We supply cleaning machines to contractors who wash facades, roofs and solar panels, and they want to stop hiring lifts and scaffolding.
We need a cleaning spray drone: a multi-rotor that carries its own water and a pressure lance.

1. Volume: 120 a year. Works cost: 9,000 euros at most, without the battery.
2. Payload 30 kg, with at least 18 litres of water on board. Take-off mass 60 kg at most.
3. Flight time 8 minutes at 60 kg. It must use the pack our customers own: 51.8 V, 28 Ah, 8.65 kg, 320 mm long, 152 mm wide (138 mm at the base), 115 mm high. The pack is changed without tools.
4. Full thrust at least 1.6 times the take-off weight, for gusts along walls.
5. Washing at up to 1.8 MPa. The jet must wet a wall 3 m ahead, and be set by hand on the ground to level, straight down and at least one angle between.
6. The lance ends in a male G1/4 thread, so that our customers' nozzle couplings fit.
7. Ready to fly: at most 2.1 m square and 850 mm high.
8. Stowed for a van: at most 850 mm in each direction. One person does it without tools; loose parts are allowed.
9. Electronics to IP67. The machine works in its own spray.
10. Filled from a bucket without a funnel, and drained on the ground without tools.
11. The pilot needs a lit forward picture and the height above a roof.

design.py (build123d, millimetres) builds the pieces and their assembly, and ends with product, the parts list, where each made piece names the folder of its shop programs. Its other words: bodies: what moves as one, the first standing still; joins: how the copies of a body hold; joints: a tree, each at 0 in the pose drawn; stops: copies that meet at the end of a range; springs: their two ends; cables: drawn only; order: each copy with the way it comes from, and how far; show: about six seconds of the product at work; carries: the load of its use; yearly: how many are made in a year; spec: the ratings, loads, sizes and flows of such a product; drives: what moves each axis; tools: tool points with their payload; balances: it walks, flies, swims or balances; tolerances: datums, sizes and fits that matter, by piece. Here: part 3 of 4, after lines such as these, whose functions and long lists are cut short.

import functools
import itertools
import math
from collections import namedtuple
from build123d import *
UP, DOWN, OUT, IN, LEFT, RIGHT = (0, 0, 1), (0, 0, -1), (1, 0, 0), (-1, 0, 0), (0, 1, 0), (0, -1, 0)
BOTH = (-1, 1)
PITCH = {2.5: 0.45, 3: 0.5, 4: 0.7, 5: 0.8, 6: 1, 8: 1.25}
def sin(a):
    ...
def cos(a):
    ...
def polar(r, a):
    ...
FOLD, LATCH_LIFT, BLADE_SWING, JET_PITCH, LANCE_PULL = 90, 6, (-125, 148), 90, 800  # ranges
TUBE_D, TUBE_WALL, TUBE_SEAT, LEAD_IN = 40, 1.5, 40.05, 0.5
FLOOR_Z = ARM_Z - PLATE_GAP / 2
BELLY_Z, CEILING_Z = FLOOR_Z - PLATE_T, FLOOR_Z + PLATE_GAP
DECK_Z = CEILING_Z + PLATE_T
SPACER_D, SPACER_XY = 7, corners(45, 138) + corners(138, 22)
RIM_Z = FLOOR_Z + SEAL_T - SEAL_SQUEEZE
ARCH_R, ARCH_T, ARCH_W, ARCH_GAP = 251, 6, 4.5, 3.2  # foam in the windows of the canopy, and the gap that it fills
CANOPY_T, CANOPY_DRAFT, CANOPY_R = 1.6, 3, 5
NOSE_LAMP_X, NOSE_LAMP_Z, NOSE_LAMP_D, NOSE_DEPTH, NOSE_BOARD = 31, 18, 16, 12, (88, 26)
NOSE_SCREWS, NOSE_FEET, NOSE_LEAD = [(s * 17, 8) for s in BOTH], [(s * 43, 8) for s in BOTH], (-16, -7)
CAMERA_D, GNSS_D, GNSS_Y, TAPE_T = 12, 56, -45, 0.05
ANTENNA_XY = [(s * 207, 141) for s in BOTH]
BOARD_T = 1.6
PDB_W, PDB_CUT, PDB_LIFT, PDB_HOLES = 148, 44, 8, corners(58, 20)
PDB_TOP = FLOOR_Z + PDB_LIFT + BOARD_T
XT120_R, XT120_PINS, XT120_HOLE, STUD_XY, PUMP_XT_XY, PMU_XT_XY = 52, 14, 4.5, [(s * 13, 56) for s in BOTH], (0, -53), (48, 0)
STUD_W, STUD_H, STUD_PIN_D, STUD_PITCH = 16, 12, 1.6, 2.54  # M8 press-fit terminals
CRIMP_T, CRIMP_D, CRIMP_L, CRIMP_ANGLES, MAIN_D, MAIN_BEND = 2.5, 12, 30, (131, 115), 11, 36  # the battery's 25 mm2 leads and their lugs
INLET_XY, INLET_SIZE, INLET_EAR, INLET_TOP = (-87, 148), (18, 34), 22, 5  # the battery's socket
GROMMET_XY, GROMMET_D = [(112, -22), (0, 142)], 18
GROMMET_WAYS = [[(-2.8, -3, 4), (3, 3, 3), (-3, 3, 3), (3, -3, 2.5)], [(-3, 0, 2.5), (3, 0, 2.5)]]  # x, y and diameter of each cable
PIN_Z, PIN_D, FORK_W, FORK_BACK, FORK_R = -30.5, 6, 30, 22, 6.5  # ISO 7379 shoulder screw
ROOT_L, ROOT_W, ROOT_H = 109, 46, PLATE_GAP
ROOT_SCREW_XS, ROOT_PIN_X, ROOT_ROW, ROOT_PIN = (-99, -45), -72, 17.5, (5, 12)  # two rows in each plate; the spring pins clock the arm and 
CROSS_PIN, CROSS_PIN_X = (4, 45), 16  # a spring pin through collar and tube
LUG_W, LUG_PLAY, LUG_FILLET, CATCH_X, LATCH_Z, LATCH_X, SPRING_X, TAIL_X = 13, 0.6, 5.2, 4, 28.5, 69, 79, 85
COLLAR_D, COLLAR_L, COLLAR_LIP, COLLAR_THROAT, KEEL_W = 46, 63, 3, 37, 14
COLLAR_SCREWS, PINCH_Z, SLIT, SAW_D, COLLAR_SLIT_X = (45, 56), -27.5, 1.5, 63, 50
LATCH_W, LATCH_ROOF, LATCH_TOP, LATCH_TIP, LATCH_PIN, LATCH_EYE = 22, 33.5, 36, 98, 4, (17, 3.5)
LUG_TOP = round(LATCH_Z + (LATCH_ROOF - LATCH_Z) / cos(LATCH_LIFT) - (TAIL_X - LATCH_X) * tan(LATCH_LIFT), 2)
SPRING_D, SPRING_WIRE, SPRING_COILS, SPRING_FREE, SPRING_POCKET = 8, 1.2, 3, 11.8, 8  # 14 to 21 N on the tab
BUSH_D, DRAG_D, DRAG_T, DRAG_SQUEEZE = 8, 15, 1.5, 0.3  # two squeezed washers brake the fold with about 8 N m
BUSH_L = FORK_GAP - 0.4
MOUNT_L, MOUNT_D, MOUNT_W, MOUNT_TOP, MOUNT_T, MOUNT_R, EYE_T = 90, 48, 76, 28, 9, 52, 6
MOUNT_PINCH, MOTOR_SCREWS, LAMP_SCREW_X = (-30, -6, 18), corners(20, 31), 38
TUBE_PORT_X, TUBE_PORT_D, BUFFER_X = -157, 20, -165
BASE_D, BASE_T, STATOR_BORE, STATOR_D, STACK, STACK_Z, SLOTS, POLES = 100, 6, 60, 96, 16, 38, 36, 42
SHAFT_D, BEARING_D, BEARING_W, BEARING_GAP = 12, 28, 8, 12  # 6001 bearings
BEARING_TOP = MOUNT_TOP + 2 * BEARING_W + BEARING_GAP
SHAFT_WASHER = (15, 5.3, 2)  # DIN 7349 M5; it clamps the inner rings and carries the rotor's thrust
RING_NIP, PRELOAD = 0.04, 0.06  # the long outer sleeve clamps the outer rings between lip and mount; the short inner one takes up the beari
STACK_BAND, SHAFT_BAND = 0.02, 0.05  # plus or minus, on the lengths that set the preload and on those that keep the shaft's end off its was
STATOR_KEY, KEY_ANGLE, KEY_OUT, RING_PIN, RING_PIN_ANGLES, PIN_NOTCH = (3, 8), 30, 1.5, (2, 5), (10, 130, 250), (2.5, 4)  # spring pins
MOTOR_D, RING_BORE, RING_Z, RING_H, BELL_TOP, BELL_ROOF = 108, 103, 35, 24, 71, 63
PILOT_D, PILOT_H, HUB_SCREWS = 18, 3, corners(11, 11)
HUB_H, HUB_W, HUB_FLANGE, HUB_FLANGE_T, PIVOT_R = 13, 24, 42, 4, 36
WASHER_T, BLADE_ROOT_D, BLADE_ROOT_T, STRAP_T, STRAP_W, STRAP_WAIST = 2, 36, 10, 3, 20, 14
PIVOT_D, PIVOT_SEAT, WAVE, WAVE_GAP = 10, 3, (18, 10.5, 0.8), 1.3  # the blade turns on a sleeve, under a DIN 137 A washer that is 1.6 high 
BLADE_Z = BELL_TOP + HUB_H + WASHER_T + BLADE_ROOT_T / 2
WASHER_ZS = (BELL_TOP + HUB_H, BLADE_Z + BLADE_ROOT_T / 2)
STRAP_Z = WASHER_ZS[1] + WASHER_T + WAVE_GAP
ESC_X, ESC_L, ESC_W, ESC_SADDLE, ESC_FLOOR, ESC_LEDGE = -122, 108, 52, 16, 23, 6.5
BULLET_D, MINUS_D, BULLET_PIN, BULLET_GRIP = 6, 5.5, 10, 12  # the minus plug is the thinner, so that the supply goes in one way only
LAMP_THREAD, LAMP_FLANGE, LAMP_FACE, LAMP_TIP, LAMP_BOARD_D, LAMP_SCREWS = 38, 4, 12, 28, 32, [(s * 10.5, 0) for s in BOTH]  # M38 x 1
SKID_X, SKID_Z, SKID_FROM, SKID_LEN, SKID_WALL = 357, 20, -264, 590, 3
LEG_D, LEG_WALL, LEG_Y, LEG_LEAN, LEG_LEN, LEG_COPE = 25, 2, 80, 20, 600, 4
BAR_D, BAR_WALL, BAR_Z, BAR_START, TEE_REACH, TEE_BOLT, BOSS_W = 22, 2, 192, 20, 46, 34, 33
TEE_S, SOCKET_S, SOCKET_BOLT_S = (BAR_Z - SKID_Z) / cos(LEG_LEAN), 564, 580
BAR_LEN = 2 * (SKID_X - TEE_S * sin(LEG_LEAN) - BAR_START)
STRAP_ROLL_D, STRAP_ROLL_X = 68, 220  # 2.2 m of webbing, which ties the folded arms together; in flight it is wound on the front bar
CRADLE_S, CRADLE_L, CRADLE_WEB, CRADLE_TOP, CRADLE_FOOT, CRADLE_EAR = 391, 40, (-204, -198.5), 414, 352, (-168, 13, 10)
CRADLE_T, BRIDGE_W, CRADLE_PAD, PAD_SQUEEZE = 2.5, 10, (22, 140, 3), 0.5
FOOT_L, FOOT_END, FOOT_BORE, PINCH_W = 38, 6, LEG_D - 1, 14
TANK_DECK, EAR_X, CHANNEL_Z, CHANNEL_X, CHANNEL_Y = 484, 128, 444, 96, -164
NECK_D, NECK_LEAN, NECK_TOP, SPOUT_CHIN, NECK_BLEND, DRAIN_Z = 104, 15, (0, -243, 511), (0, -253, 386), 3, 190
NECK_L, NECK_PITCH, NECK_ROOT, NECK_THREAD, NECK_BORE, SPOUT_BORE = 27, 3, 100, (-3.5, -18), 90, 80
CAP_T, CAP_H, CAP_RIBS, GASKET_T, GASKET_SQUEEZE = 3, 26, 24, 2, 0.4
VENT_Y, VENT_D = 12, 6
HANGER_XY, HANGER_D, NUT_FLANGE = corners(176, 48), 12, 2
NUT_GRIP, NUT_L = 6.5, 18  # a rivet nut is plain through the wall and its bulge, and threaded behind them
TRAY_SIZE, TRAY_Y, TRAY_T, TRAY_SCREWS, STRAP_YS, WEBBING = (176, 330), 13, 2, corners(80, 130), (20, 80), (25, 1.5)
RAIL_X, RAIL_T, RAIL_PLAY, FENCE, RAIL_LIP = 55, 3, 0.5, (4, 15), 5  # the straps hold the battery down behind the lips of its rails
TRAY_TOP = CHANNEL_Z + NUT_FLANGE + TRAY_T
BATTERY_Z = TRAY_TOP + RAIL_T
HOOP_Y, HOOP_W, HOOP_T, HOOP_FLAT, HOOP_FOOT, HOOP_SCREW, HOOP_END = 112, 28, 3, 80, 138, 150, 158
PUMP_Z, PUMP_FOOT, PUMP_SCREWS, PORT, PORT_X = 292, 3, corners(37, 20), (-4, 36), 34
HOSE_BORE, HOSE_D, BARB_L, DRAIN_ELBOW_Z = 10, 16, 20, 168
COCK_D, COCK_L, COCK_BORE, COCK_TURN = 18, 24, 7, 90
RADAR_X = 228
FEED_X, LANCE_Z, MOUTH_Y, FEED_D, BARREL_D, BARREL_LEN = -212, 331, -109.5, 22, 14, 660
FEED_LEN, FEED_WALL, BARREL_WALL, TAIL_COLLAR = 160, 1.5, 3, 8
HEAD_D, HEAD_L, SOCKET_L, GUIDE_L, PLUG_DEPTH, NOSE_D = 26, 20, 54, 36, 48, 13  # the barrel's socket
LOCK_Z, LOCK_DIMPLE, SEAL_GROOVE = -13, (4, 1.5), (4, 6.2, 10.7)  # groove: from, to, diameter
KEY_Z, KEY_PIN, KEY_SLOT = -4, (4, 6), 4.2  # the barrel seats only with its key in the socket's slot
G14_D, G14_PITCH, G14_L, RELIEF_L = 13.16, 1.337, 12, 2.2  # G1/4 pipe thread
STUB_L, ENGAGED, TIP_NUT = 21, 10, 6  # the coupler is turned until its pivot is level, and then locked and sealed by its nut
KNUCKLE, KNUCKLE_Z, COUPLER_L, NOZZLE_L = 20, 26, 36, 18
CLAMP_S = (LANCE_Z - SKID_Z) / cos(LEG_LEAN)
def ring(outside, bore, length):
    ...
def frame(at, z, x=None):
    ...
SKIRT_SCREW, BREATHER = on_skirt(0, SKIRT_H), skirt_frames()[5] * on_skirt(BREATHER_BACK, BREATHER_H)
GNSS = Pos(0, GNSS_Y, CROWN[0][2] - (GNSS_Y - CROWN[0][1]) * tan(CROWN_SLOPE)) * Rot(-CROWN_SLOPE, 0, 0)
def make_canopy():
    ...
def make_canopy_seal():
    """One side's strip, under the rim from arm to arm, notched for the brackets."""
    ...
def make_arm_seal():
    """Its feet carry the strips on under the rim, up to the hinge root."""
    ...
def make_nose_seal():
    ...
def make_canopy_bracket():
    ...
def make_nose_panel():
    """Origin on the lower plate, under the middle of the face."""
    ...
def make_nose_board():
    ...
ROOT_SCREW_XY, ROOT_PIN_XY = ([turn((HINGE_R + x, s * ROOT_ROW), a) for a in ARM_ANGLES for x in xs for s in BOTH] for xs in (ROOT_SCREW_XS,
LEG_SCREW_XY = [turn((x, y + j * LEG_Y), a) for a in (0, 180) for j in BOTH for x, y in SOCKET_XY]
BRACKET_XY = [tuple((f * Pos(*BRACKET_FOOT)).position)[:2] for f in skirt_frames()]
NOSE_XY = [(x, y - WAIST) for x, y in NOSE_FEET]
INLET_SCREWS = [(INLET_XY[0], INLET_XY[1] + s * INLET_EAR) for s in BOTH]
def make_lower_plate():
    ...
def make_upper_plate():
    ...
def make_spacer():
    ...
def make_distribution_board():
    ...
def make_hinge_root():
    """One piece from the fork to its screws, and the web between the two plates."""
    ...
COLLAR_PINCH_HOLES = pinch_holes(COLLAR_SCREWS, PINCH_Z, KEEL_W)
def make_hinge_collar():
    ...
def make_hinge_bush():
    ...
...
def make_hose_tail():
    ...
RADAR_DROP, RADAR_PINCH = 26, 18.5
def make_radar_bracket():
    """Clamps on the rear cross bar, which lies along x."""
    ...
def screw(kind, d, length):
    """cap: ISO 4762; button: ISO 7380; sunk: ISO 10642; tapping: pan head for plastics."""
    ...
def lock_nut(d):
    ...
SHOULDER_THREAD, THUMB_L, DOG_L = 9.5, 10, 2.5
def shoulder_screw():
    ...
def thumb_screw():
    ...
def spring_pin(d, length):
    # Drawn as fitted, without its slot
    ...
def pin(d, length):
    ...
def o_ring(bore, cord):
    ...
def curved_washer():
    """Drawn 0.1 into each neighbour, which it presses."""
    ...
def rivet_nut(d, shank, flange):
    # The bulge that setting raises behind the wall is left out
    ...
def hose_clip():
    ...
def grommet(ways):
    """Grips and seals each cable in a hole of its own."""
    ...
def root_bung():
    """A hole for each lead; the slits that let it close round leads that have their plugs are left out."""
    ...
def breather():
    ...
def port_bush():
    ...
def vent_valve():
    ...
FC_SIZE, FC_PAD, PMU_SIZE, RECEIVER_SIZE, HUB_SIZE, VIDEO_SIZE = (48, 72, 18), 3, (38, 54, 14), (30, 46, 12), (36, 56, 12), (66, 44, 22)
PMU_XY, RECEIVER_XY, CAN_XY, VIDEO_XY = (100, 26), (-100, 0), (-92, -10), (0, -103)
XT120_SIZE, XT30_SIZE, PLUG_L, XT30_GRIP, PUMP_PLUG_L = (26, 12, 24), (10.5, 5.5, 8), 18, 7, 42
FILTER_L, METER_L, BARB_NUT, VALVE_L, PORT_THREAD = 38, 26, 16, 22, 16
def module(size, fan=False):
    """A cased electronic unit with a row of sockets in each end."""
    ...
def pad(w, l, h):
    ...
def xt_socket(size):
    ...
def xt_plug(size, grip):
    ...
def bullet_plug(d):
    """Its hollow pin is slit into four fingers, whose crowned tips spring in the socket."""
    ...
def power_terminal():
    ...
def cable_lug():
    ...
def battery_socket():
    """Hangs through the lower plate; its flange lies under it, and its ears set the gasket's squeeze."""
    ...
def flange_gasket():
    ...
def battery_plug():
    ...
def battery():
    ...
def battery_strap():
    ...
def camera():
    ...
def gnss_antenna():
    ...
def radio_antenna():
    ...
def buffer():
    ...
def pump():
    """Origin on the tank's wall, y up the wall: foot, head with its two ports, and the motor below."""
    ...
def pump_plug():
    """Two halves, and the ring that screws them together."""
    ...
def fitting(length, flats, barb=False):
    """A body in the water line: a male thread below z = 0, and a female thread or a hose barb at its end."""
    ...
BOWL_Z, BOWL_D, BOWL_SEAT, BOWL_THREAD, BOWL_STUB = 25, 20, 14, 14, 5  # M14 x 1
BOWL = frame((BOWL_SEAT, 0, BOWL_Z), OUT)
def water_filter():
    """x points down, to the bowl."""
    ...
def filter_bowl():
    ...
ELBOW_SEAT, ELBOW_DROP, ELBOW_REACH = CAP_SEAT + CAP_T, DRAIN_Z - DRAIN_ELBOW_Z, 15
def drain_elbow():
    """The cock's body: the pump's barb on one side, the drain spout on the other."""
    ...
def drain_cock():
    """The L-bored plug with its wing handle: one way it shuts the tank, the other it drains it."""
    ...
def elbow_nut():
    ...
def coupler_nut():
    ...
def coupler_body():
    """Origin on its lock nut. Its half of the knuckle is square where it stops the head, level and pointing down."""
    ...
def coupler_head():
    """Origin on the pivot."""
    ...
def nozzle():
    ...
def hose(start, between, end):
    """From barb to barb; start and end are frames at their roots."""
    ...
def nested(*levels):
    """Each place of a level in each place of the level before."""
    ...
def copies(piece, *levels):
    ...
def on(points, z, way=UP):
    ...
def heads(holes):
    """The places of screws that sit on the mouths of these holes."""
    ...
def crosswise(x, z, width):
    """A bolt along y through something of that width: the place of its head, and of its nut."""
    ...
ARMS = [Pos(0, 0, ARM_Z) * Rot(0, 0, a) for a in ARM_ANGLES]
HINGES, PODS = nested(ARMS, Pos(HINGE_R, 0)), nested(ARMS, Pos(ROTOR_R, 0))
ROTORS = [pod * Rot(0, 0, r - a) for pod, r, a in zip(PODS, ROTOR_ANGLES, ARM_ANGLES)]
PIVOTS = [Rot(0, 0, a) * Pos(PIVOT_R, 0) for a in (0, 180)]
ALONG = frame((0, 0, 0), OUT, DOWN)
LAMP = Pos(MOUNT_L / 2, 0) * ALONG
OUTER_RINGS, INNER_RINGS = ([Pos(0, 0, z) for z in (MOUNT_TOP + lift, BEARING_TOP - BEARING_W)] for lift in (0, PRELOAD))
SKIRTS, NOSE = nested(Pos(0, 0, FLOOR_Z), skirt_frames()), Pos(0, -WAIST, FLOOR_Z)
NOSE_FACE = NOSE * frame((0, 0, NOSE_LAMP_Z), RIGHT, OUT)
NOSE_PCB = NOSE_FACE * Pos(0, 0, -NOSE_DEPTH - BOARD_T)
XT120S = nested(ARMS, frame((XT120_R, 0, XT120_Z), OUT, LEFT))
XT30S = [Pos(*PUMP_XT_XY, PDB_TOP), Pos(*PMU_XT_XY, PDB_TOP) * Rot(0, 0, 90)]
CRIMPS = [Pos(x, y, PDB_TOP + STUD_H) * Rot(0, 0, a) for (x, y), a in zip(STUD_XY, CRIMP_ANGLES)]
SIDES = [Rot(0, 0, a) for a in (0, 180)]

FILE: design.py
LEG_ROWS = nested(SIDES, [Pos(0, s * LEG_Y) for s in BOTH])
SKID_XS = [s * SKID_X for s in BOTH]
TEES, LANCE_CLAMPS, CRADLE_SLEEVES = (nested(LEG_ROWS, Pos(along_leg(s)[0] - SKID_X, 0, along_leg(s)[1] + SKID_Z)) for s in (TEE_S, CLAMP_S, CRADLE_S))
SOCKETS = nested(LEG_ROWS, Pos(0, 0, BELLY_Z))
TEE_BOLTS = list(zip(*[crosswise(x, 0, BOSS_W) for x in (0, TEE_BOLT)]))
PINCH_BOLTS = [nested(PINCHES, frame((0, 0, s * PINCH_W / 2), (0, 0, s))) for s in (1, -1)]
RADAR = Pos(RADAR_X, LEG_Y, BAR_Z)
EYE = PODS[0] * Pos(MOUNT_PINCH[1], (KEEL_W + EYE_T) / 2, PINCH_Z)
MOUNT_BOLTS = nested(PODS, heads(MOUNT_PINCH_HOLES[::2]))
MOUTH = frame((FEED_X, MOUTH_Y, LANCE_Z), RIGHT, OUT)
FEED, BARREL = MOUTH * frame((0, 0, -SOCKET_L), DOWN), MOUTH * Pos(0, 0, -PLUG_DEPTH)
LOCK = MOUTH * frame((0, LOCK_DIMPLE[1] - BARREL_D / 2 - THUMB_L, LOCK_Z), RIGHT)
COUPLER = BARREL * Pos(0, 0, BARREL_LEN - ENGAGED)
JET = COUPLER * Pos(0, 0, KNUCKLE_Z)
OUTLET, INLET = (PUMP * frame((s * PORT_X, *PORT), (s, 0, 0), LEFT) for s in BOTH)
FILTER, COCK = frame(INLET.position, OUT, DOWN), DRAIN * Pos(0, 0, ELBOW_DROP)
BARBS = [DRAIN * frame((ELBOW_REACH, 0, ELBOW_DROP), OUT), INLET * Pos(0, 0, FILTER_L + BARB_NUT), OUTLET * Pos(0, 0, METER_L + VALVE_L), FEED * Pos(0, 0, FEED_LEN + TAIL_COLLAR)]
SUCTION_WAY = [(90, -12, 174), (138, -62, 215), (164, -112, 243), (151, -142, 262)]
PRESSURE_WAY = [(-148, -138, 258), (-182, -80, 234), (-178, -15, 226), (-125, 55, 226), (-87, 140, 235), (-92, 187, 287), (-123, 207, 327), (-167, 195, 348), (-202, 170, 338)]
PUMP_PLUG = frame((148, -181, 411), (0.36, 0.22, 0.9))
WASHER_Z = MOUNT_TOP + PRELOAD - SHAFT_WASHER[2]

if __name__ == "__main__":
    assembly = Compound(children=[
        Pos(0, 0, BELLY_Z) * make_lower_plate(),  # Lower plate-1
        Pos(0, 0, CEILING_Z) * make_upper_plate(),  # Upper plate-1
        Pos(0, 0, RIM_Z) * make_canopy(),  # Canopy-1
        *copies(make_canopy_seal(), [Pos(0, 0, FLOOR_Z) * Rot(0, 0, a) for a in range(0, 360, 90)]),  # Canopy seal
        *copies(make_arm_seal(), ARMS, frame((ARCH_R, 0, -ROOT_H / 2), OUT, LEFT)),  # Arm seal
        NOSE * frame((0, ARCH_T, RIM_Z - FLOOR_Z), (0, -cos(CANOPY_DRAFT), sin(CANOPY_DRAFT)), OUT) * make_nose_seal(),  # Nose seal-1
        Pos(0, 0, RIM_Z) * BREATHER * breather(),  # Breather-1
        *copies(make_canopy_bracket(), SKIRTS),  # Canopy bracket
        *copies(screw("button", 3, 10), on(BRACKET_XY + SPACER_XY, BELLY_Z, DOWN) + on(SPACER_XY, DECK_Z)),  # Plate screw
        *copies(screw("button", 3, 8), SKIRTS, Pos(0, 0, RIM_Z - FLOOR_Z) * SKIRT_SCREW),  # Skirt screw
        *copies(make_spacer(), on(SPACER_XY, FLOOR_Z)),  # Spacer
        Pos(*GROMMET_XY[0], BELLY_Z) * grommet(GROMMET_WAYS[0]),  # Pump grommet-1
        Pos(*GROMMET_XY[1], BELLY_Z) * grommet(GROMMET_WAYS[1]),  # Antenna grommet-1
        NOSE * make_nose_panel(),  # Nose panel-1
        NOSE_PCB * make_nose_board(),  # Nose board-1
        *copies(screw("tapping", 2.9, 9.5), nested(NOSE_PCB, on(NOSE_SCREWS, 0, DOWN)) + on(NOSE_XY, BELLY_Z, DOWN)),  # Nose screw
        *copies(pin(NOSE_LAMP_D, 7), NOSE_FACE, [Pos(s * NOSE_LAMP_X, 0, -7) for s in BOTH]),  # Headlamp lens
        NOSE_FACE * Pos(0, 0, -0.5) * camera(),  # Camera-1
        Pos(0, 0, RIM_Z) * GNSS * Pos(0, 0, TAPE_T) * gnss_antenna(),  # Satellite antenna-1
        *copies(radio_antenna(), on(ANTENNA_XY, BELLY_Z)),  # Radio antenna
        *copies(lock_nut(6), on(ANTENNA_XY, FLOOR_Z)),  # Antenna nut
        Pos(0, 0, FLOOR_Z + PDB_LIFT) * make_distribution_board(),  # Distribution board-1
        *copies(ring(6, 3, PDB_LIFT), on(PDB_HOLES, FLOOR_Z)),  # Board standoff
        *copies(screw("button", 3, 6), on(PDB_HOLES, BELLY_Z, DOWN) + on(PDB_HOLES, PDB_TOP)),  # Board screw
        *copies(xt_socket(XT120_SIZE), XT120S),  # Arm socket
        *copies(xt_plug(XT120_SIZE, PLUG_L), XT120S),  # Arm plug
        *copies(xt_socket(XT30_SIZE), XT30S),  # Outlet socket
        *copies(xt_plug(XT30_SIZE, XT30_GRIP), XT30S),  # Outlet plug
        *copies(power_terminal(), on(STUD_XY, PDB_TOP)),  # Power terminal
        *copies(cable_lug(), CRIMPS),  # Cable lug
        *copies(screw("button", 8, 12), CRIMPS, Pos(0, 0, CRIMP_T)),  # Terminal screw
        Pos(*INLET_XY, BELLY_Z) * battery_socket(),  # Battery socket-1
        Pos(*INLET_XY, BELLY_Z) * flange_gasket(),  # Flange gasket-1
        Pos(*INLET_XY, BELLY_Z) * battery_plug(),  # Battery plug-1
        *copies(screw("button", 3, 8), on(INLET_SCREWS, FLOOR_Z)),  # Socket screw
        Pos(0, 0, PDB_TOP) * pad(FC_SIZE[0] - 8, FC_SIZE[1] - 12, FC_PAD),  # Damping pad-1
        Pos(0, 0, PDB_TOP + FC_PAD) * module(FC_SIZE),  # Flight controller-1
        Pos(*PMU_XY, FLOOR_Z) * module(PMU_SIZE),  # Power module-1
        Pos(*RECEIVER_XY, FLOOR_Z) * module(RECEIVER_SIZE),  # Receiver-1
        Pos(*CAN_XY, DECK_Z) * module(HUB_SIZE),  # CAN hub-1
        Pos(*VIDEO_XY, DECK_Z) * module(VIDEO_SIZE, True),  # Video unit-1
        *copies(make_hinge_root(), HINGES),  # Hinge root
        *copies(screw("button", 5, 10), on(ROOT_SCREW_XY, BELLY_Z, DOWN) + on(ROOT_SCREW_XY, DECK_Z)),  # Root screw
        *copies(spring_pin(*ROOT_PIN), on(ROOT_PIN_XY, BELLY_Z) + on(ROOT_PIN_XY, DECK_Z, DOWN)),  # Root pin
        *copies(root_bung(), HINGES, frame((-ROOT_L, 0, 0), OUT, LEFT)),  # Root bung
        *copies(pin(LATCH_PIN, LATCH_W), HINGES, frame((CATCH_X, LATCH_W / 2, LATCH_Z), RIGHT)),  # Catch pin
        *copies(shoulder_screw(), HINGES, crosswise(0, PIN_Z, FORK_W)[0]),  # Hinge bolt
        *copies(lock_nut(5), HINGES, crosswise(0, PIN_Z, FORK_W)[1]),  # Hinge nut
        *copies(make_hinge_collar(), HINGES),  # Hinge collar
        *copies(make_hinge_bush(), HINGES, frame((0, -BUSH_L / 2, PIN_Z), LEFT)),  # Hinge bush
        *copies(ring(DRAG_D, BUSH_D + 0.2, DRAG_T), HINGES, list(crosswise(0, PIN_Z, KEEL_W))),  # Drag washer
        *copies(screw("cap", 4, KEEL_W), HINGES, heads(COLLAR_PINCH_HOLES[::2])),  # Collar screw
        *copies(spring_pin(*CROSS_PIN), HINGES, frame((CROSS_PIN_X, CROSS_PIN[1] / 2, 0), RIGHT)),  # Collar pin
        *copies(make_latch(), HINGES),  # Latch
        *copies(pin(LATCH_PIN, LATCH_W), HINGES, frame((LATCH_X, LATCH_W / 2, LATCH_Z), RIGHT)),  # Latch pin

        *copies(make_latch_spring(), HINGES, Pos(SPRING_X, 0, LUG_TOP - SPRING_POCKET)),  # Latch spring
        *copies(make_arm_tube(), PODS, Pos(TUBE_START, 0) * ALONG),  # Arm tube
        *copies(buffer(), PODS, Pos(BUFFER_X, 0, -TUBE_D / 2)),  # Arm buffer
        *copies(make_controller_tray(), PODS),  # Controller tray
        *copies(screw("cap", 4, KEEL_W), PODS, heads(TRAY_PINCH_HOLES[::2])),  # Tray screw
        *copies(port_bush(), PODS, Pos(TUBE_PORT_X, 0, ESC_FLOOR)),  # Port bush
        *copies(make_speed_controller(), PODS),  # Speed controller
        *copies(bullet_plug(BULLET_D), PODS, heads(BULLET_SOCKETS[:4])),  # Bullet plug
        *copies(bullet_plug(MINUS_D), PODS, heads(BULLET_SOCKETS[4:])),  # Minus plug
        *copies(screw("button", 2.5, 6), PODS, Pos(0, 0, BOARD_T), heads(ESC_HOLES)),  # Controller screw
        *copies(make_gap_pad(), PODS),  # Gap pad
        *copies(make_controller_lid(), PODS),  # Controller lid
        *copies(screw("button", 3, 8), PODS, heads(LID_HOLES)),  # Lid screw
        *copies(make_motor_mount(), PODS),  # Motor mount
        *copies(screw("cap", 4, KEEL_W), MOUNT_BOLTS[:1] + MOUNT_BOLTS[2:]),  # Mount screw
        EYE * make_hose_eye(),  # Hose eye-1
        EYE * frame((0, EYE_T / 2, 0), LEFT) * screw("cap", 4, KEEL_W + EYE_T),  # Eye screw-1
        *copies(make_lamp_holder(), PODS, LAMP),  # Lamp holder
        *copies(screw("sunk", 3, 10), PODS, heads(MOUNT_PIN_HOLES)),  # Holder screw
        *copies(ring(2 * HOLDER_BORE[1][0], 2.5, 4), PODS, LAMP * Pos(0, 0, HOLDER_BORE[1][1])),  # Lamp bung
        *copies(make_lamp_board(), PODS, LAMP * Pos(0, 0, LAMP_FACE)),  # Lamp board
        *copies(screw("button", 2.5, 6), PODS, LAMP, on(LAMP_SCREWS, LAMP_FACE + BOARD_T)),  # Lamp screw
        *copies(o_ring(35, 1.5), PODS, LAMP * Pos(0, 0, (LAMP_FLANGE + GROOVE_END) / 2)),  # Lens seal
        *copies(make_lamp_lens(), PODS, LAMP),  # Lamp lens
        *copies(make_motor_base(), PODS, Pos(0, 0, MOUNT_TOP)),  # Motor base
        *copies(screw("cap", 4, 14), PODS, on(MOTOR_SCREWS, MOUNT_TOP - MOUNT_T, DOWN)),  # Motor screw
        *copies(spring_pin(*STATOR_KEY), PODS, Pos(*polar(KEY_OUT, KEY_ANGLE), MOUNT_TOP) * frame(KEY_HOLE.at, KEY_HOLE.along)),  # Stator key
        *copies(make_stator(), PODS, Pos(0, 0, STACK_Z)),  # Stator
        *copies(ring(BEARING_D, 17.7, BEARING_W), PODS, OUTER_RINGS),  # Bearing outer ring
        *copies(make_outer_sleeve(), PODS, Pos(0, 0, MOUNT_TOP + BEARING_W - RING_NIP / 2)),  # Outer sleeve
        *copies(ring(17.1, SHAFT_D, BEARING_W), ROTORS, INNER_RINGS),  # Bearing inner ring
        *copies(make_inner_sleeve(), ROTORS, Pos(0, 0, MOUNT_TOP + BEARING_W + PRELOAD)),  # Inner sleeve
        *copies(make_rotor_shaft(), ROTORS),  # Rotor shaft
        *copies(ring(*SHAFT_WASHER), ROTORS, Pos(0, 0, WASHER_Z)),  # Shaft washer
        *copies(screw("button", 5, 10), ROTORS, frame((0, 0, WASHER_Z), DOWN)),  # Shaft screw
        *copies(make_bell(), ROTORS),  # Bell
        *copies(make_flux_ring(), ROTORS, Pos(0, 0, RING_Z)),  # Flux ring
        *copies(spring_pin(*RING_PIN), ROTORS, Pos(0, 0, RING_Z), [frame(h.at, h.along) for h in RING_HOLES]),  # Ring pin
        *copies(make_magnets(), ROTORS, Pos(0, 0, STACK_Z)),  # Magnet ring
        *copies(make_hub(), ROTORS, Pos(0, 0, BELL_TOP)),  # Hub
        *copies(screw("cap", 4, 12), ROTORS, on(HUB_SCREWS, BELL_TOP + HUB_FLANGE_T)),  # Hub screw
        *copies(make_pivot_sleeve(), ROTORS, PIVOTS, Pos(0, 0, WASHER_ZS[0] - PIVOT_SEAT)),  # Pivot sleeve
        *copies(ring(20, 10.5, WASHER_T), ROTORS, [Pos(0, 0, z) for z in WASHER_ZS], PIVOTS),  # Blade washer
        *copies(curved_washer(), ROTORS, PIVOTS, Pos(0, 0, STRAP_Z - WAVE_GAP)),  # Wave washer
        *copies(make_blade(1), ROTORS[::2], PIVOTS, Pos(0, 0, BLADE_Z)),  # Blade CCW
        *copies(make_blade(-1), ROTORS[1::2], PIVOTS, Pos(0, 0, BLADE_Z)),  # Blade CW
        *copies(make_hub_strap(), ROTORS, Pos(0, 0, STRAP_Z)),  # Hub strap
        *copies(screw("button", 6, 30), ROTORS, PIVOTS, Pos(0, 0, STRAP_Z + STRAP_T)),  # Blade bolt
        *copies(make_skid(), [frame((x, SKID_FROM, SKID_Z), LEFT) for x in SKID_XS]),  # Skid
        *copies(make_foot(), [frame((x, y, SKID_Z), way) for x in SKID_XS for y, way in ((SKID_FROM, LEFT), (SKID_FROM + SKID_LEN, RIGHT))]),  # Foot
        *copies(make_leg(), LEG_ROWS, Pos(-SKID_X, 0, SKID_Z) * LEANED),  # Leg
        *copies(make_tee(), TEES),  # Tee
        *copies(screw("cap", 4, 40), list(TEES), list(TEE_BOLTS[0])),  # Tee bolt
        *copies(lock_nut(4), list(TEES), list(TEE_BOLTS[1])),  # Tee nut
        *copies(make_cross_bar(), [frame((-BAR_LEN / 2, s * LEG_Y, BAR_Z), OUT, DOWN) for s in BOTH]),  # Cross bar
        Pos(STRAP_ROLL_X - WEBBING[0] / 2, -LEG_Y, BAR_Z) * ALONG * ring(STRAP_ROLL_D, BAR_D, WEBBING[0]),  # Arm strap-1
        *copies(make_lance_clamp(), LANCE_CLAMPS),  # Lance clamp
        *copies(screw("cap", 4, 20), nested(LANCE_CLAMPS, list(PINCH_BOLTS[0])) + [RADAR * crosswise(12, RADAR_PINCH, PINCH_W)[0]]),  # Pinch bolt
        *copies(lock_nut(4), nested(LANCE_CLAMPS, list(PINCH_BOLTS[1])) + [RADAR * crosswise(12, RADAR_PINCH, PINCH_W)[1]]),  # Pinch nut
        *copies(make_tank_cradle(), SIDES, Pos(*CRADLE_AT)),  # Tank cradle
        *copies(make_cradle_pad(), SIDES, BELT * Pos(0, 0, -PAD_SQUEEZE)),  # Cradle pad
        *copies(screw("cap", 4, 40), CRADLE_SLEEVES, crosswise(0, 0, BOSS_W)[0]),  # Cradle bolt
        *copies(lock_nut(4), CRADLE_SLEEVES, crosswise(0, 0, BOSS_W)[1]),  # Cradle nut
        *copies(make_leg_socket(), SOCKETS),  # Leg socket
        *copies(screw("cap", 5, 40), SOCKETS, crosswise(*SOCKET_BOLT, BOSS_W)[0]),  # Leg bolt
        *copies(lock_nut(5), SOCKETS, crosswise(*SOCKET_BOLT, BOSS_W)[1]),  # Leg nut
        *copies(screw("cap", 4, 10), on(LEG_SCREW_XY, FLOOR_Z)),  # Leg screw
        RADAR * make_radar_bracket(),  # Radar bracket-1
        RADAR * frame((0, 0, -RADAR_DROP), DOWN, OUT) * module((26, 30, 28)),  # Terrain radar-1
        make_tank(),  # Tank-1
        *copies(make_tank_neck(), [NECK, DRAIN]),  # Tank neck
        *copies(rivet_nut(4, 6, 10), M4_NUTS),  # Tank nut
        *copies(rivet_nut(6, 9, 13), M6_NUTS),  # Hanger nut
        *copies(make_hanger(), M6_NUTS, Pos(0, 0, NUT_FLANGE)),  # Hanger
        *copies(screw("button", 6, 12), on(HANGER_XY, FLOOR_Z)),  # Hanger screw
        NECK * make_filler_cap(),  # Filler cap-1
        NECK * Pos(0, VENT_Y, CAP_SEAT) * vent_valve(),  # Vent valve-1
        DRAIN * make_drain_cap(),  # Drain cap-1
        *copies(make_cap_gasket(), [NECK, DRAIN], Pos(0, 0, -GASKET_SQUEEZE)),  # Cap gasket
        DRAIN * drain_elbow(),  # Drain elbow-1
        COCK * drain_cock(),  # Drain cock-1
        DRAIN * frame((0, 0, CAP_SEAT), DOWN) * elbow_nut(),  # Elbow nut-1
        Pos(0, 0, CHANNEL_Z + NUT_FLANGE) * make_battery_tray(),  # Battery tray-1
        Pos(0, 0, TRAY_TOP) * make_left_rail(),  # Left rail-1
        Pos(0, 0, TRAY_TOP) * make_right_rail(),  # Right rail-1
        *copies(make_battery_hoop(), [Pos(0, s * HOOP_Y, EAR_Z + NUT_FLANGE) for s in BOTH]),  # Battery hoop
        *copies(screw("button", 4, 20), [nut * Pos(0, 0, NUT_FLANGE + t) for nut, t in zip(M4_NUTS, [TRAY_T + RAIL_T] * 4 + [HOOP_T] * 4 + [PUMP_FOOT] * 4)]),  # Tank screw
        Pos(0, 0, BATTERY_Z) * battery(),  # Battery-1
        *copies(battery_strap(), [Pos(0, y, BATTERY_Z) for y in STRAP_YS]),  # Battery strap
        PUMP * pump(),  # Pump-1
        PUMP_PLUG * pump_plug(),  # Pump plug-1
        FILTER * water_filter(),  # Filter-1
        FILTER * BOWL * filter_bowl(),  # Filter bowl-1
        INLET * Pos(0, 0, FILTER_L) * fitting(BARB_NUT, 22, True),  # Suction barb-1
        OUTLET * fitting(METER_L, 26),  # Flow meter-1
        OUTLET * Pos(0, 0, METER_L) * fitting(VALVE_L, 22, True),  # Check valve-1
        hose(BARBS[0], SUCTION_WAY, BARBS[1]),  # Suction hose-1
        hose(BARBS[2], PRESSURE_WAY, BARBS[3]),  # Pressure hose-1
        *copies(hose_clip(), BARBS, Pos(0, 0, 5)),  # Hose clip
        FEED * make_feed_tube(),  # Feed tube-1
        FEED * Pos(0, 0, FEED_LEN) * make_hose_tail(),  # Hose tail-1
        MOUTH * make_lance_socket(),  # Lance socket-1
        LOCK * thumb_screw(),  # Lock screw-1
        BARREL * make_barrel(),  # Barrel-1
        BARREL * Pos(0, 0, sum(SEAL_GROOVE[:2]) / 2) * o_ring(10.5, 1.5),  # Barrel seal-1
        BARREL * frame((0, LOCK_DIMPLE[1] - BARREL_D / 2, PLUG_DEPTH + KEY_Z), RIGHT) * pin(*KEY_PIN),  # Barrel key-1
        COUPLER * Pos(0, 0, -TIP_NUT) * coupler_nut(),  # Coupler nut-1
        COUPLER * coupler_body(),  # Coupler body-1
        JET * coupler_head(),  # Coupler head-1
        JET * Pos(0, 0, COUPLER_L) * nozzle(),  # Nozzle-1
    ])


# ---------------------------------------------------------------- Product
def made(name, material, finish, **more):
    return {name: {"folder": name.lower().replace(" ", "_"), "material": material, "finish": finish, **more}}


def unit(name, what, finish, material, grams, **more):
    return {name: {"bought": what, "finish": finish, "material": material, "grams": grams, **more}}


def standard(finish, grade, **names):
    return {name.replace("_", " "): {"bought": what + grade, "finish": finish} for name, what in names.items()}


def spring_pins(**names):
    pins = [unit(name.replace("_", " "), f"slotted spring pin ISO 8752, {d} x {length}", "stainless steel", "stainless spring steel 301", round(0.004 * d * d * length, 1)) for name, (d, length) in names.items()]
    return {name: piece for one in pins for name, piece in one.items()}


def thread(male, d, pitch, z0, z1, place=Location()):
    return {"male": male, "d": d, "pitch": pitch, "from": point(place, 0, 0, z0), "to": point(place, 0, 0, z1)}


def close_length(datum, face, band):
    """Between two faces of a turned piece, each given by a radius and its z."""
    return {"datums": [[datum[0], 0, datum[1]]], "features": [{"at": [face[0], 0, face[1]], "place": band}]}


def point(place, x=0, y=0, z=0):
    return [round(v, 3) for v in (place * Pos(x, y, z)).position]


def way(place, direction=UP):
    return [round(v, 6) for v in (place * Pos(*direction)).position - place.position]


def each(name, *numbers):
    return [f"{name}-{n}" for n in numbers]


def first(name, count):
    return each(name, *range(1, count + 1))


def of(name, k, per=1):
    """The copies that belong to arm, side or leg k, counted from 0."""
    return each(name, *range(k * per + 1, (k + 1) * per + 1))


ALU, ALU_7075, ALU_SHEET, STAINLESS, ANODISED, BLACK = "aluminium 6061-T6", "aluminium 7075-T6", "aluminium 5052-H32", "stainless steel 304", "#19191b anodised", "#19191b plastic"
FRAME = ALU_7075
BLADE = "PA6-GF30"
LINE_THREADS = lambda length: [thread(True, PORT_THREAD, 1.5, 0, -10)] + [thread(False, PORT_THREAD, 1.5, length, length - 12)] * bool(length)
CAP_THREAD = thread(False, NECK_D, NECK_PITCH, NECK_THREAD[0], CAP_RIM)
BEARING = "sealed stainless ball bearing 6001-2RS C3, 12 x 28 x 8, fitted with retaining compound"
MOTOR = "frameless outrunner motor 9616, 100 rpm/V, 51.8 V, 110 A peak"
COUPLING = "pivoting 1/4 in quick coupler, G1/4, detents at 0, 45 and 90 degrees, with 0 degree nozzle, 1.0 mm orifice"
THREE_WAY = "three-way cock with swivelling bulkhead M16 and seal, 10 mm barb, detents at shut, pump and drain"
STRAINER = "line filter, 50 mesh, with screw-off bowl, M16 with O-ring"
LOCKED = " stainless with locking patch"
PIECES = {
    **made("Lower plate", FRAME, ANODISED), **made("Upper plate", FRAME, ANODISED), **made("Canopy", "ASA", "#e6b90f plastic"), **made("Canopy seal", "foam", "black rubber"),
    **made("Canopy bracket", ALU, "aluminium"), **made("Spacer", ALU, ANODISED), **made("Arm seal", "foam", "black rubber"), **made("Nose panel", "PA12", BLACK),
    **made("Nose board", "FR4", "black plastic"), **made("Distribution board", "FR4", "black plastic"), **made("Nose seal", "foam", "black rubber"),
    **made("Hinge root", ALU_7075, ANODISED), **made("Hinge collar", ALU, ANODISED), **made("Hinge bush", "phosphor bronze", "bronze"), **made("Latch", ALU_7075, ANODISED),
    **made("Latch spring", "stainless spring steel 301", "stainless steel"), **made("Arm tube", FRAME, "#22252b anodised"), **made("Controller tray", ALU, ANODISED), **made("Controller lid", ALU, ANODISED),
    **made("Motor mount", ALU, ANODISED), **made("Hose eye", "PA12", BLACK), **made("Lamp holder", ALU, ANODISED, threads=[thread(True, LAMP_THREAD, 1, GROOVE_END, LAMP_FACE)]),
    **made("Lamp board", "FR4", "green plastic"), **made("Lamp lens", "PC", "#45e09a translucent plastic", threads=[thread(False, LAMP_THREAD, 1, GROOVE_END, LENS_THREAD_END)]),
    **made("Motor base", ALU, ANODISED), **made("Outer sleeve", ALU, "aluminium"), **made("Inner sleeve", ALU, "aluminium"), **made("Rotor shaft", "stainless steel 420", "stainless steel"),
    **made("Bell", ALU, ANODISED), **made("Flux ring", "mild steel S235", "#1a1b1e paint"), **made("Hub", ALU, ANODISED), **made("Hub strap", ALU, ANODISED),
    **made("Pivot sleeve", "stainless steel 420", "stainless steel"),
    **made("Skid", ALU, ANODISED), **made("Foot", "rubber EPDM", "black rubber"), **made("Leg", ALU, ANODISED), **made("Tee", "PA12", BLACK), **made("Cross bar", ALU, ANODISED),
    **made("Lance clamp", "PA12", BLACK), **made("Leg socket", ALU, ANODISED), **made("Radar bracket", "PA12", BLACK),
    **made("Tank cradle", "PA12", BLACK), **made("Cradle pad", "rubber EPDM", "black rubber"),
    **made("Tank", "HDPE", "#dcdae4 plastic"), **made("Tank neck", "HDPE", "#dcdae4 plastic", threads=[thread(True, NECK_D, NECK_PITCH, *NECK_THREAD)]),
    **made("Hanger", ALU, "aluminium", threads=[thread(True, 6, 1, -2, -HANGER_STUD)]), **made("Cap gasket", "rubber EPDM", "black rubber"),
    **made("Filler cap", "PP", "#7fd33c plastic", threads=[CAP_THREAD]), **made("Drain cap", "PP", "#7fd33c plastic", threads=[CAP_THREAD]),
    **made("Battery tray", ALU_SHEET, ANODISED), **made("Battery hoop", ALU_SHEET, ANODISED), **made("Left rail", "PA12", BLACK), **made("Right rail", "PA12", BLACK),
    **made("Feed tube", STAINLESS, "stainless steel"), **made("Hose tail", STAINLESS, "stainless steel"), **made("Lance socket", STAINLESS, "stainless steel"),
    **made("Barrel", STAINLESS, "stainless steel", threads=[thread(True, G14_D, G14_PITCH, SHOULDER + RELIEF_L, BARREL_LEN)]),
    **standard("blackened steel", LOCKED, Skirt_screw="ISO7380 M3x8", Collar_screw="ISO4762 M4x14", Tray_screw="ISO4762 M4x14", Mount_screw="ISO4762 M4x14", Eye_screw="ISO4762 M4x20",
               Motor_screw="ISO4762 M4x14", Hub_screw="ISO4762 M4x12"),
    **standard("blackened steel", " stainless", Cradle_bolt="ISO4762 M4x40", Cradle_nut="ISO10511 M4", Tee_bolt="ISO4762 M4x40", Pinch_bolt="ISO4762 M4x20", Leg_bolt="ISO4762 M5x40", Tee_nut="ISO10511 M4",
               Pinch_nut="ISO10511 M4", Leg_nut="ISO7040 M5", Antenna_nut="ISO7040 M6"),
    **standard("stainless steel", LOCKED, Plate_screw="ISO7380 M3x10", Board_screw="ISO7380 M3x6", Socket_screw="ISO7380 M3x8", Lid_screw="ISO7380 M3x8", Holder_screw="ISO10642 M3x10",
               Lamp_screw="ISO7380 M2.5x6", Controller_screw="ISO7380 M2.5x6", Shaft_screw="ISO7380 M5x10", Blade_bolt="ISO7380 M6x30", Leg_screw="ISO4762 M4x10", Hanger_screw="ISO7380 M6x12",
               Tank_screw="ISO7380 M4x20", Root_screw="ISO7380 M5x10", Terminal_screw="ISO7380 M8x12"),
    **standard("stainless steel", " stainless", Nose_screw="TAPPING 2.9x9.5", Hinge_nut="ISO7040 M5", Catch_pin="ISO2338 4x22", Latch_pin="ISO2338 4x22"),
    **unit("Wave washer", "curved spring washer DIN 137 A, 10.5 x 18 x 0.8, 1.6 high when free", "stainless steel", "stainless spring steel 301", 1.1, flexible=True), **standard(BLACK, "", Blade_washer="NYLON M10"),
    **spring_pins(Root_pin=ROOT_PIN, Collar_pin=CROSS_PIN, Stator_key=STATOR_KEY, Ring_pin=RING_PIN),
    **unit("Drag washer", "polyurethane washer 8.2 x 15 x 1.5, 90 Shore A", "black rubber", "TPU", 0.2), **unit("Barrel key", "stainless pin 4 x 6", "stainless steel", STAINLESS, 0.6),
    **unit("Hinge bolt", "shoulder screw ISO 7379, 6 x 30, M5, class 12.9, zinc flake coated", "zinc steel", "alloy steel 42CrMo4", 10, threads=[thread(True, 5, 0.8, -FORK_W, -FORK_W - SHOULDER_THREAD)]),
    **unit("Lock screw", "thumb screw M5 x 10 with dog point and locking patch", "blackened steel", STAINLESS, 8, threads=[thread(True, 5, 0.8, 0, DOG_L - THUMB_L)]),
    **unit("Bearing outer ring", BEARING, "stainless steel", "stainless steel 420", 15), **unit("Bearing inner ring", BEARING, "stainless steel", "stainless steel 420", 7),
    **standard("black rubber", "", Lens_seal="ORING 35x1.5", Barrel_seal="ORING 10.5x1.5"),
    **unit("Pump grommet", "four-way sealing grommet for an 18 mm hole", "black rubber", "rubber EPDM", 2), **unit("Antenna grommet", "two-way sealing grommet for an 18 mm hole", "black rubber", "rubber EPDM", 2),
    **unit("Root bung", "slit sealing insert 40 x 10 for three cables", "black rubber", "rubber EPDM", 14), **unit("Breather", "snap-in membrane vent for a 6 mm hole, IP67", "#8a8a86 plastic", "PA6", 0.4),
    **unit("Port bush", "push-in cable bush for a 20 mm hole", "black rubber", "rubber EPDM", 1), **unit("Lamp bung", "cable sealing insert 10 x 2.5", "black rubber", "rubber EPDM", 0.4),
    **unit("Vent valve", "duckbill vent valve for a 6 mm hole", "#b4e68a plastic", "silicone", 0.3), **unit("Gap pad", "self-adhesive thermal gap pad 1.5 mm, 3 W/mK", "grey rubber", "silicone", 7),
    **unit("Headlamp lens", "collimating lens 16 x 7", "#f4f1dc plastic", "acrylic", 2),
    **unit("Camera", "HD pilot's camera 12 V 1 W, IP67", BLACK, "ABS", 18), **unit("Satellite antenna", "GNSS receiver with compass, 5 V, CAN", "#aab4c4 plastic", "ASA", 45),
    **unit("Radio antenna", "2.4 GHz stud-mount antenna with lead", BLACK, "TPU", 14, threads=[thread(True, 6, 1, 0, 11)]),
    **unit("Board standoff", "brass standoff M3 x 8, tapped through", "brass", "brass C360", 1.4, threads=[thread(False, 3, 0.5, 0, PDB_LIFT)]),
    **unit("Arm socket", "XT120 board socket, 60 A, 120 A in bursts", "#f0b400 plastic", "PA6", 13), **unit("Arm plug", "XT120 cable plug, 60 A, 120 A in bursts", "#f0b400 plastic", "PA6", 12),
    **unit("Outlet socket", "XT30U-M board socket, 15 A", "#f0b400 plastic", "PA6", 1), **unit("Outlet plug", "XT30U cable plug, 15 A", "#f0b400 plastic", "PA6", 1),
    **unit("Power terminal", "press-fit board terminal M8, 36 pins, 350 A", "tin", "brass C360", 23, threads=[thread(False, 8, PITCH[8], STUD_H, 1)]),
    **unit("Cable lug", "crimp lug 25 mm2 for M8, with sealing sleeve", "tin", "copper", 12),
    **unit("Bullet plug", "sleeved bullet plug 6 mm with slit spring contact, 120 A", "gold", "brass C360", 3), **unit("Minus plug", "sleeved bullet plug 5.5 mm with slit spring contact, 110 A", "gold", "brass C360", 2.5),
    **unit("Battery socket", "anti-spark panel socket, 200 A, 450 A in bursts", BLACK, "PA6", 36, threads=[thread(False, 3, 0.5, 0, -5, Pos(0, y - INLET_XY[1])) for _, y in INLET_SCREWS]),
    **unit("Flange gasket", "flat flange gasket 22 x 38 x 1, sold with the panel socket", "black rubber", "rubber EPDM", 0.4),
    **unit("Battery plug", "anti-spark cable plug, 200 A, 450 A in bursts", "#8a6a4a plastic", "PA6", 34), **unit("Damping pad", "double-sided foam damping pad", "grey rubber", "foam", 2),
    **unit("Flight controller", "farm flight controller 5 V 5 W, triple IMU, IP67", "#2c2f35 paint", ALU, 110), **unit("Power module", "fused power module, 14S in, 5 V 3 A and 12 V 5 A out, potted", BLACK, "ABS", 55),
    **unit("Receiver", "2.4 GHz control receiver 5 V", BLACK, "ABS", 25), **unit("CAN hub", "CAN hub with lamp outputs, 12 V", BLACK, "ABS", 35),
    **unit("Video unit", "fan-cooled video link 12 V 8 W", "#2c2f35 paint", ALU, 95), **unit("Terrain radar", "24 GHz terrain radar 12 V 2 W, CAN, IP67", "#b9b4a4 plastic", "ASA", 45),
    **unit("Arm buffer", "push-in rubber buffer for a 6 mm hole", "black rubber", "rubber EPDM", 2),
    **unit("Speed controller", "potted FOC speed controller for 14S with 100 V switches, 110 A a phase and from the supply, with 12 V lamp output", "#1d3b2a plastic", "FR4", 150),
    **unit("Stator", MOTOR, "copper", "electrical steel M270-35A", 560), **unit("Magnet ring", MOTOR, "nickel", "sintered steel", 88),
    **unit("Shaft washer", "heavy washer DIN 7349 M5, 5.3 x 15 x 2, A2, 200 HV", "stainless steel", STAINLESS, 2.4),
    **unit("Blade CCW", "36 inch folding propeller blade, anticlockwise", "#c9cbd6 plastic", BLADE, 125), **unit("Blade CW", "36 inch folding propeller blade, clockwise", "#c9cbd6 plastic", BLADE, 125),
    **unit("Tank nut", "sealed closed-end rivet nut M4", "#3a3630 paint", STAINLESS, 3, threads=[thread(False, 4, 0.7, -NUT_GRIP, 1 - NUT_L)]),
    **unit("Hanger nut", "sealed closed-end rivet nut M6", "stainless steel", STAINLESS, 6, threads=[thread(False, 6, 1, -NUT_GRIP, 1 - NUT_L)]),
    **unit("Drain elbow", THREE_WAY, BLACK, "PP", 14, threads=[thread(True, PORT_THREAD, 1.5, ELBOW_SEAT, -10)]), **unit("Drain cock", THREE_WAY, BLACK, "PP", 7),
    **unit("Elbow nut", "bulkhead nut M16 x 1.5", BLACK, "PP", 3, threads=[thread(False, PORT_THREAD, 1.5, 0, 8)]),
    **unit("Battery", "smart lithium battery 14S 51.8 V 28 Ah with protection board and thermistor", "#232527 plastic", "ABS", 8650),
    **unit("Battery strap", "hook-and-loop battery strap, 25 mm webbing", "black fabric", "fabric", 18, flexible=True),
    **unit("Arm strap", "hook-and-loop strap, 25 mm webbing, 2.2 m long", "black fabric", "fabric", 72, flexible=True),
    **unit("Pump", "brushless pump 51.8 V 150 W, 8 L/min at open flow and 2.7 at 1.8 MPa, with PWM driver and bypass valve, IP67", BLACK, ALU, 650, threads=[thread(False, PORT_THREAD, 1.5, 0, -12, frame((s * PORT_X, *PORT), (s, 0, 0))) for s in BOTH]),
    **unit("Pump plug", "waterproof four-pole inline plug on the pump's cable: supply and PWM command", BLACK, "PA6", 10),
    **unit("Filter", STRAINER, "#a9abb4 plastic", "PP", 22, threads=[*LINE_THREADS(FILTER_L), thread(True, BOWL_THREAD, 1, 0, BOWL_STUB, BOWL)]),
    **unit("Filter bowl", STRAINER, "#5c5a4c plastic", "PP", 1.5, threads=[thread(False, BOWL_THREAD, 1, 0, BOWL_STUB + 2)]),
    **unit("Suction barb", "swivel hose barb with union nut, M16 with O-ring to 10 mm", "brass", "brass CW617N", 48, threads=LINE_THREADS(0)),
    **unit("Flow meter", "turbine flow meter 5 V, 25 bar, M16 with O-ring", "#a9abb4 plastic", "PPS-GF40", 35, threads=LINE_THREADS(METER_L)),
    **unit("Check valve", "check valve, M16 with O-ring to 10 mm barb, opens at 0.5 bar, 25 bar", "stainless steel", STAINLESS, 60, threads=LINE_THREADS(0)),
    **unit("Suction hose", "braided silicone hose 10 x 16", "#cfcfc0 plastic", "silicone", 45, tube=HOSE_D), **unit("Pressure hose", "braided polyurethane pressure hose 10 x 16, 25 bar", "#cfcfc0 plastic", "TPU", 100, tube=HOSE_D),
    **unit("Hose clip", "miniature worm-drive hose clip, 11 to 19 mm", "stainless steel", STAINLESS, 2.4, flexible=True),
    **unit("Coupler nut", "sealing lock nut G1/4 with PTFE ring", "brass", "brass CW617N", 9, threads=[thread(False, G14_D, G14_PITCH, 0, TIP_NUT)]),
    **unit("Coupler body", COUPLING, "brass", "brass CW617N", 62, threads=[thread(False, G14_D, G14_PITCH, 0, G14_L)]), **unit("Coupler head", COUPLING, "brass", "brass CW617N", 80),
    **unit("Nozzle", COUPLING, "#d8322a plastic", STAINLESS, 20),
}

TOLERANCES = {"Outer sleeve": close_length((13, 0), (13, OUTER_SLEEVE[2]), STACK_BAND), "Inner sleeve": close_length((7, 0), (7, SLEEVE_L), STACK_BAND),
              "Motor base": close_length((16, 0), (13, BASE_LIP), STACK_BAND), "Bell": close_length((7, BEARING_TOP), (8, BELL_TOP), SHAFT_BAND),
              "Rotor shaft": close_length((8, BELL_TOP), (4, SHAFT_END), SHAFT_BAND)}

FOUR = range(4)
BLADES = [of("Blade CW" if k % 2 else "Blade CCW", k // 2, 2) for k in FOUR]
MOUNT_SCREWS = [each("Mount screw", 1, 2)] + [each("Mount screw", 3 * k, 3 * k + 1, 3 * k + 2) for k in (1, 2, 3)]
ON_ARM = {"Hinge collar": 1, "Hinge bush": 1, "Drag washer": 2, "Collar screw": 2, "Collar pin": 1, "Latch pin": 1, "Latch spring": 1, "Arm tube": 1, "Arm buffer": 1, "Controller tray": 1, "Tray screw": 2, "Port bush": 1,
          "Speed controller": 1, "Bullet plug": 4, "Minus plug": 1, "Controller screw": 2, "Gap pad": 1, "Controller lid": 1, "Lid screw": 4, "Motor mount": 1, "Lamp holder": 1, "Holder screw": 2, "Lamp bung": 1, "Lamp board": 1,
          "Lamp screw": 2, "Lens seal": 1, "Lamp lens": 1, "Motor base": 1, "Motor screw": 4, "Stator key": 1, "Stator": 1, "Bearing outer ring": 2, "Outer sleeve": 1}
ON_ROTOR = {"Bell": 1, "Bearing inner ring": 2, "Inner sleeve": 1, "Rotor shaft": 1, "Shaft washer": 1, "Shaft screw": 1, "Flux ring": 1, "Ring pin": 3, "Magnet ring": 1, "Hub": 1, "Hub screw": 4,
            "Pivot sleeve": 2, "Blade washer": 4, "Wave washer": 2, "Hub strap": 1, "Blade bolt": 2}
BODIES = {"frame": ["Lower plate-1"], "lance": ["Barrel-1", "Barrel key-1", "Barrel seal-1", "Coupler nut-1", "Coupler body-1"], "nozzle": ["Coupler head-1", "Nozzle-1"], "lock": ["Lock screw-1"],
          "filler cap": ["Filler cap-1", "Cap gasket-1", "Vent valve-1"], "cock": ["Drain cock-1"]}
UNLOCKED = 1080
JOINTS = [{"name": "lance lock", "type": "screw", "on": "frame", "moves": "lock", "at": point(LOCK), "axis": way(LOCK), "pitch": PITCH[5], "range": [0, 2520], "comes_out": True},
          {"name": "lance pull", "type": "slide", "on": "frame", "moves": "lance", "at": point(MOUTH), "axis": way(MOUTH), "range": [0, LANCE_PULL], "comes_out": True,
           "after": {"lance lock": UNLOCKED}, "holds_by": ["Lock screw-1", "Barrel-1"]},
          {"name": "jet pitch", "type": "hinge", "on": "lance", "moves": "nozzle", "at": point(JET), "axis": OUT, "range": [0, JET_PITCH], "holds_by": ["Coupler body-1", "Coupler head-1"]},
          {"name": "filler", "type": "screw", "on": "frame", "moves": "filler cap", "at": point(NECK), "axis": way(NECK), "pitch": NECK_PITCH, "range": [0, 2160], "comes_out": True},
          {"name": "drain", "type": "hinge", "on": "frame", "moves": "cock", "at": point(COCK), "axis": RIGHT, "range": [-COCK_TURN, COCK_TURN], "holds_by": ["Drain elbow-1", "Drain cock-1"]}]
# The drain cap unscrews like the filler cap, round the cock's swivel, and has no joint; nor has the filter's bowl
STOPS = [*[{"joint": "jet pitch", "at": a, "between": ["Coupler head-1", "Coupler body-1"]} for a in (0, JET_PITCH)], {"joint": "lance pull", "at": 0, "between": ["Barrel-1", "Lance socket-1"]}]
JOINS = [
    *[[c, "Nose panel-1", "glue"] for c in first("Headlamp lens", 2) + ["Camera-1"]], *[[c, "Distribution board-1", "solder"] for c in first("Arm socket", 4) + first("Outlet socket", 2)],
    *[[c, "Distribution board-1", "press"] for c in first("Power terminal", 2)], ["Breather-1", "Canopy-1", "snap"], ["Barrel key-1", "Barrel-1", "weld"],
    ["Radar bracket-1", "Cross bar-2", "clamp"], ["Lance clamp-1", "Lance socket-1", "clamp"], ["Lance clamp-2", "Feed tube-1", "clamp"],
    ["Feed tube-1", "Lance socket-1", "weld"], ["Hose tail-1", "Feed tube-1", "weld"], ["Cap gasket-1", "Filler cap-1", "press"],
    # Held by self-adhesive backing or double-sided tape
    *[[c, "Lower plate-1", "glue"] for c in first("Canopy seal", 4) + ["Power module-1", "Receiver-1"]], *[[c, "Upper plate-1", "glue"] for c in ("CAN hub-1", "Video unit-1")],
    ["Damping pad-1", "Distribution board-1", "glue"], ["Flight controller-1", "Damping pad-1", "glue"], ["Satellite antenna-1", "Canopy-1", "glue"], ["Terrain radar-1", "Radar bracket-1", "glue"],
    ["Nose seal-1", "Nose panel-1", "glue"], *[[f"Cradle pad-{n}", f"Tank cradle-{n}", "glue"] for n in (1, 2)],
    # Rubber that is buttoned into its hole
    ["Pump grommet-1", "Lower plate-1", "press"], ["Antenna grommet-1", "Lower plate-1", "press"], ["Vent valve-1", "Filler cap-1", "press"],
    # Plugs are held by their sprung contacts, and pull out by hand
    *[[f"{kind} plug-{n}", f"{kind} socket-{n}", "press"] for kind, count in (("Arm", 4), ("Outlet", 2), ("Battery", 1)) for n in range(1, count + 1)],
    # Rivet nuts are upset behind the wall, straps close by hook and loop, and the necks are spin-welded
    *[[c, "Tank-1", "crimp"] for c in first("Tank nut", len(M4_NUTS)) + first("Hanger nut", 4)], *[[c, "Battery-1", "tie"] for c in first("Battery strap", 2)], ["Arm strap-1", "Cross bar-1", "tie"], *[[c, "Tank-1", "weld"] for c in first("Tank neck", 2)]]
for n, (tube, barb) in enumerate((("Suction", "Drain elbow"), ("Suction", "Suction barb"), ("Pressure", "Check valve"), ("Pressure", "Hose tail")), 1):
    JOINS += [[f"{tube} hose-1", f"{barb}-1", "press"], [f"Hose clip-{n}", f"{tube} hose-1", "clamp"]]
SPRINGS, DRIVES = [], []
for k, n in enumerate(range(1, 5)):
    BODIES |= {f"arm {n}": [c for name, per in ON_ARM.items() for c in of(name, k, per)] + MOUNT_SCREWS[k] + ["Hose eye-1", "Eye screw-1"] * (k == 0), f"latch {n}": of("Latch", k),
               f"rotor {n}": [c for name, per in ON_ROTOR.items() for c in of(name, k, per)], f"blade {n}a": BLADES[k][:1], f"blade {n}b": BLADES[k][1:]}
    # Arm 1 folds through the barrel's place, so the barrel is pulled out first.
    JOINTS += [{"name": f"fold {n}", "type": "hinge", "on": "frame", "moves": f"arm {n}", "at": point(HINGES[k], z=PIN_Z), "axis": way(HINGES[k], LEFT), "range": [0, FOLD],
                "after": {f"unlatch {n}": LATCH_LIFT, **({} if k else {"lance lock": UNLOCKED, "lance pull": LANCE_PULL})}, "holds_by": [f"Latch-{n}", f"Catch pin-{n}"]},
               {"name": f"unlatch {n}", "type": "hinge", "on": f"arm {n}", "moves": f"latch {n}", "at": point(HINGES[k], LATCH_X, 0, LATCH_Z), "axis": way(HINGES[k], LEFT), "range": [0, LATCH_LIFT]},
               {"name": f"spin {n}", "type": "hinge", "on": f"arm {n}", "moves": f"rotor {n}", "at": point(PODS[k], z=STACK_Z), "axis": UP}]
    JOINTS += [{"name": f"swing {n}{tag}", "type": "hinge", "on": f"rotor {n}", "moves": f"blade {n}{tag}", "at": point(ROTORS[k] * pivot, z=BLADE_Z), "axis": UP, "range": sorted(a * (-1) ** k for a in BLADE_SWING),
                "holds_by": [washer, blade]} for tag, pivot, washer, blade in zip("ab", PIVOTS, of("Blade washer", k, 4)[2:], BLADES[k])]
    STOPS += [*[{"joint": f"fold {n}", "at": a, "between": [f"Hinge collar-{n}", f"Hinge root-{n}"]} for a in (0, FOLD)],
              {"joint": f"unlatch {n}", "at": 0, "between": [f"Latch-{n}", f"Catch pin-{n}"]}, {"joint": f"unlatch {n}", "at": LATCH_LIFT, "between": [f"Latch-{n}", f"Hinge collar-{n}"]}]
    SPRINGS += [{"copy": f"Latch spring-{n}", "from": [f"arm {n}", point(HINGES[k], SPRING_X, 0, LUG_TOP - SPRING_POCKET)], "to": [f"latch {n}", point(HINGES[k], SPRING_X, 0, LATCH_ROOF)]}]
    DRIVES += [{"joint": f"spin {n}", "by": [f"Stator-{n}", f"Magnet ring-{n}"], "rated": 6, "peak": 10.5, "speed": 4200 * 6, "brake": False}]
    JOINS += [[f"{a}-{n}", f"{b}-{n}", how] for a, b, how in (
        ("Catch pin", "Hinge root", "press"), ("Latch pin", "Hinge collar", "press"), ("Hinge bush", "Hinge collar", "press"), ("Hinge collar", "Arm tube", "clamp"), ("Controller tray", "Arm tube", "clamp"),
        ("Motor mount", "Arm tube", "clamp"), ("Arm buffer", "Arm tube", "snap"), ("Gap pad", "Speed controller", "glue"), ("Port bush", "Controller tray", "press"), ("Lamp bung", "Lamp holder", "press"),
        ("Root bung", "Hinge root", "press"), ("Arm seal", "Hinge root", "glue"), ("Collar pin", "Hinge collar", "press"), ("Stator key", "Motor base", "press"), ("Stator", "Motor base", "glue"), ("Rotor shaft", "Bell", "press"),
        ("Flux ring", "Bell", "press"), ("Magnet ring", "Flux ring", "glue"), ("Lance clamp", "Leg", "clamp"), ("Minus plug", "Speed controller", "press"))]
    JOINS += [*[[c, f"Hinge root-{n}", "press"] for c in of("Root pin", k, 2) + of("Root pin", k + 4, 2)], *[[c, f"Motor base-{n}", "press"] for c in of("Bearing outer ring", k, 2)],
              *[[c, f"Speed controller-{n}", "press"] for c in of("Bullet plug", k, 4)],
              *[[c, f"Flux ring-{n}", "press"] for c in of("Ring pin", k, 3)], [f"Leg-{n}", f"Skid-{k // 2 + 1}", "weld"], [f"Foot-{n}", f"Skid-{k // 2 + 1}", "press"]]


# ---------------------------------------------------------------- Order of assembly
def put(names, source=None, travel=20, place=Location()):
    step = {"put": [names] if isinstance(names, str) else list(names)}
    return {**step, "from": way(place, source), "travel": travel} if source else step


def bolted(bolts, nuts, source, travel, place=Location()):
    return [put(bolts, source, travel, place), put(nuts, tuple(-v for v in source), 8, place)]


def opposite(names, place, travel=12):
    """Screws that go in by turns from the right and from the left."""
    return [put(names[::2], RIGHT, travel, place), put(names[1::2], LEFT, travel, place)]


def group(name, *steps):
    return {"group": name, "steps": list(steps)}


def arm_steps(k):
    n, arm = k + 1, ARMS[k]
    one = lambda name, source=None, travel=20: put(f"{name}-{n}", source, travel, arm)
    many = lambda name, per, source, travel=15: put(of(name, k, per), source, travel, arm)
    bearing = lambda j: put([of(f"Bearing {race} ring", k, 2)[j] for race in ("outer", "inner")], DOWN, 35)
    return [
        group(f"ring {n}", one("Flux ring"), *[put(c, (*polar(1, a), 0), 8, ROTORS[k]) for c, a in zip(of("Ring pin", k, 3), RING_PIN_ANGLES)]),
        group(f"rotor {n}", one("Bell"), one("Rotor shaft", UP, 55), put(f"@ring {n}", DOWN, 10), one("Magnet ring", DOWN, 25)),
        group(f"motor {n}", one("Motor base"), bearing(1), one("Outer sleeve", DOWN, 25), one("Inner sleeve", DOWN, 25), bearing(0), one("Stator key", (*polar(1, KEY_ANGLE), 0), 10),
              one("Stator", UP, 35), put(f"@rotor {n}", UP, 40), one("Shaft washer", DOWN), one("Shaft screw", DOWN)),
        group(f"lamp {n}", one("Lamp holder"), one("Lamp bung", IN, 30), one("Lens seal", OUT), one("Lamp board", OUT), many("Lamp screw", 2, OUT), one("Lamp lens", OUT)),
        group(f"controller {n}", one("Speed controller"), put(f"Bullet plug-{4 * n}", DOWN, 12), one("Minus plug", DOWN, 12)),
        group(f"root {n}", one("Hinge root"), one("Catch pin", LEFT, 25)),
        group(f"arm {n}", one("Hinge collar"), one("Hinge bush", LEFT), *opposite(of("Drag washer", k, 2)[::-1], arm), one("Arm tube", OUT, 90), one("Collar pin", LEFT, 50), many("Collar screw", 2, LEFT), one("Controller tray", OUT, 240),
              one("Port bush", UP), many("Tray screw", 2, LEFT), one("Arm buffer", DOWN), put(f"@controller {n}", UP), many("Controller screw", 2, UP),
              one("Motor mount", OUT, 100), put(f"@lamp {n}", OUT, 20, arm), *opposite(of("Holder screw", k, 2), arm), put(MOUNT_SCREWS[k], LEFT, 15, arm),
              *[put(c, LEFT, 20, arm) for c in ("Hose eye-1", "Eye screw-1") if k == 0],
              *[put(c, OUT, 12, arm) for c in of("Bullet plug", k, 4)[:3]], put(f"@motor {n}", UP, 30), many("Motor screw", 4, DOWN),  # the motor's leads are plugged in as it is lowered
              one("Gap pad", UP), one("Controller lid", UP, 35), *opposite(of("Lid screw", k, 4), arm))]
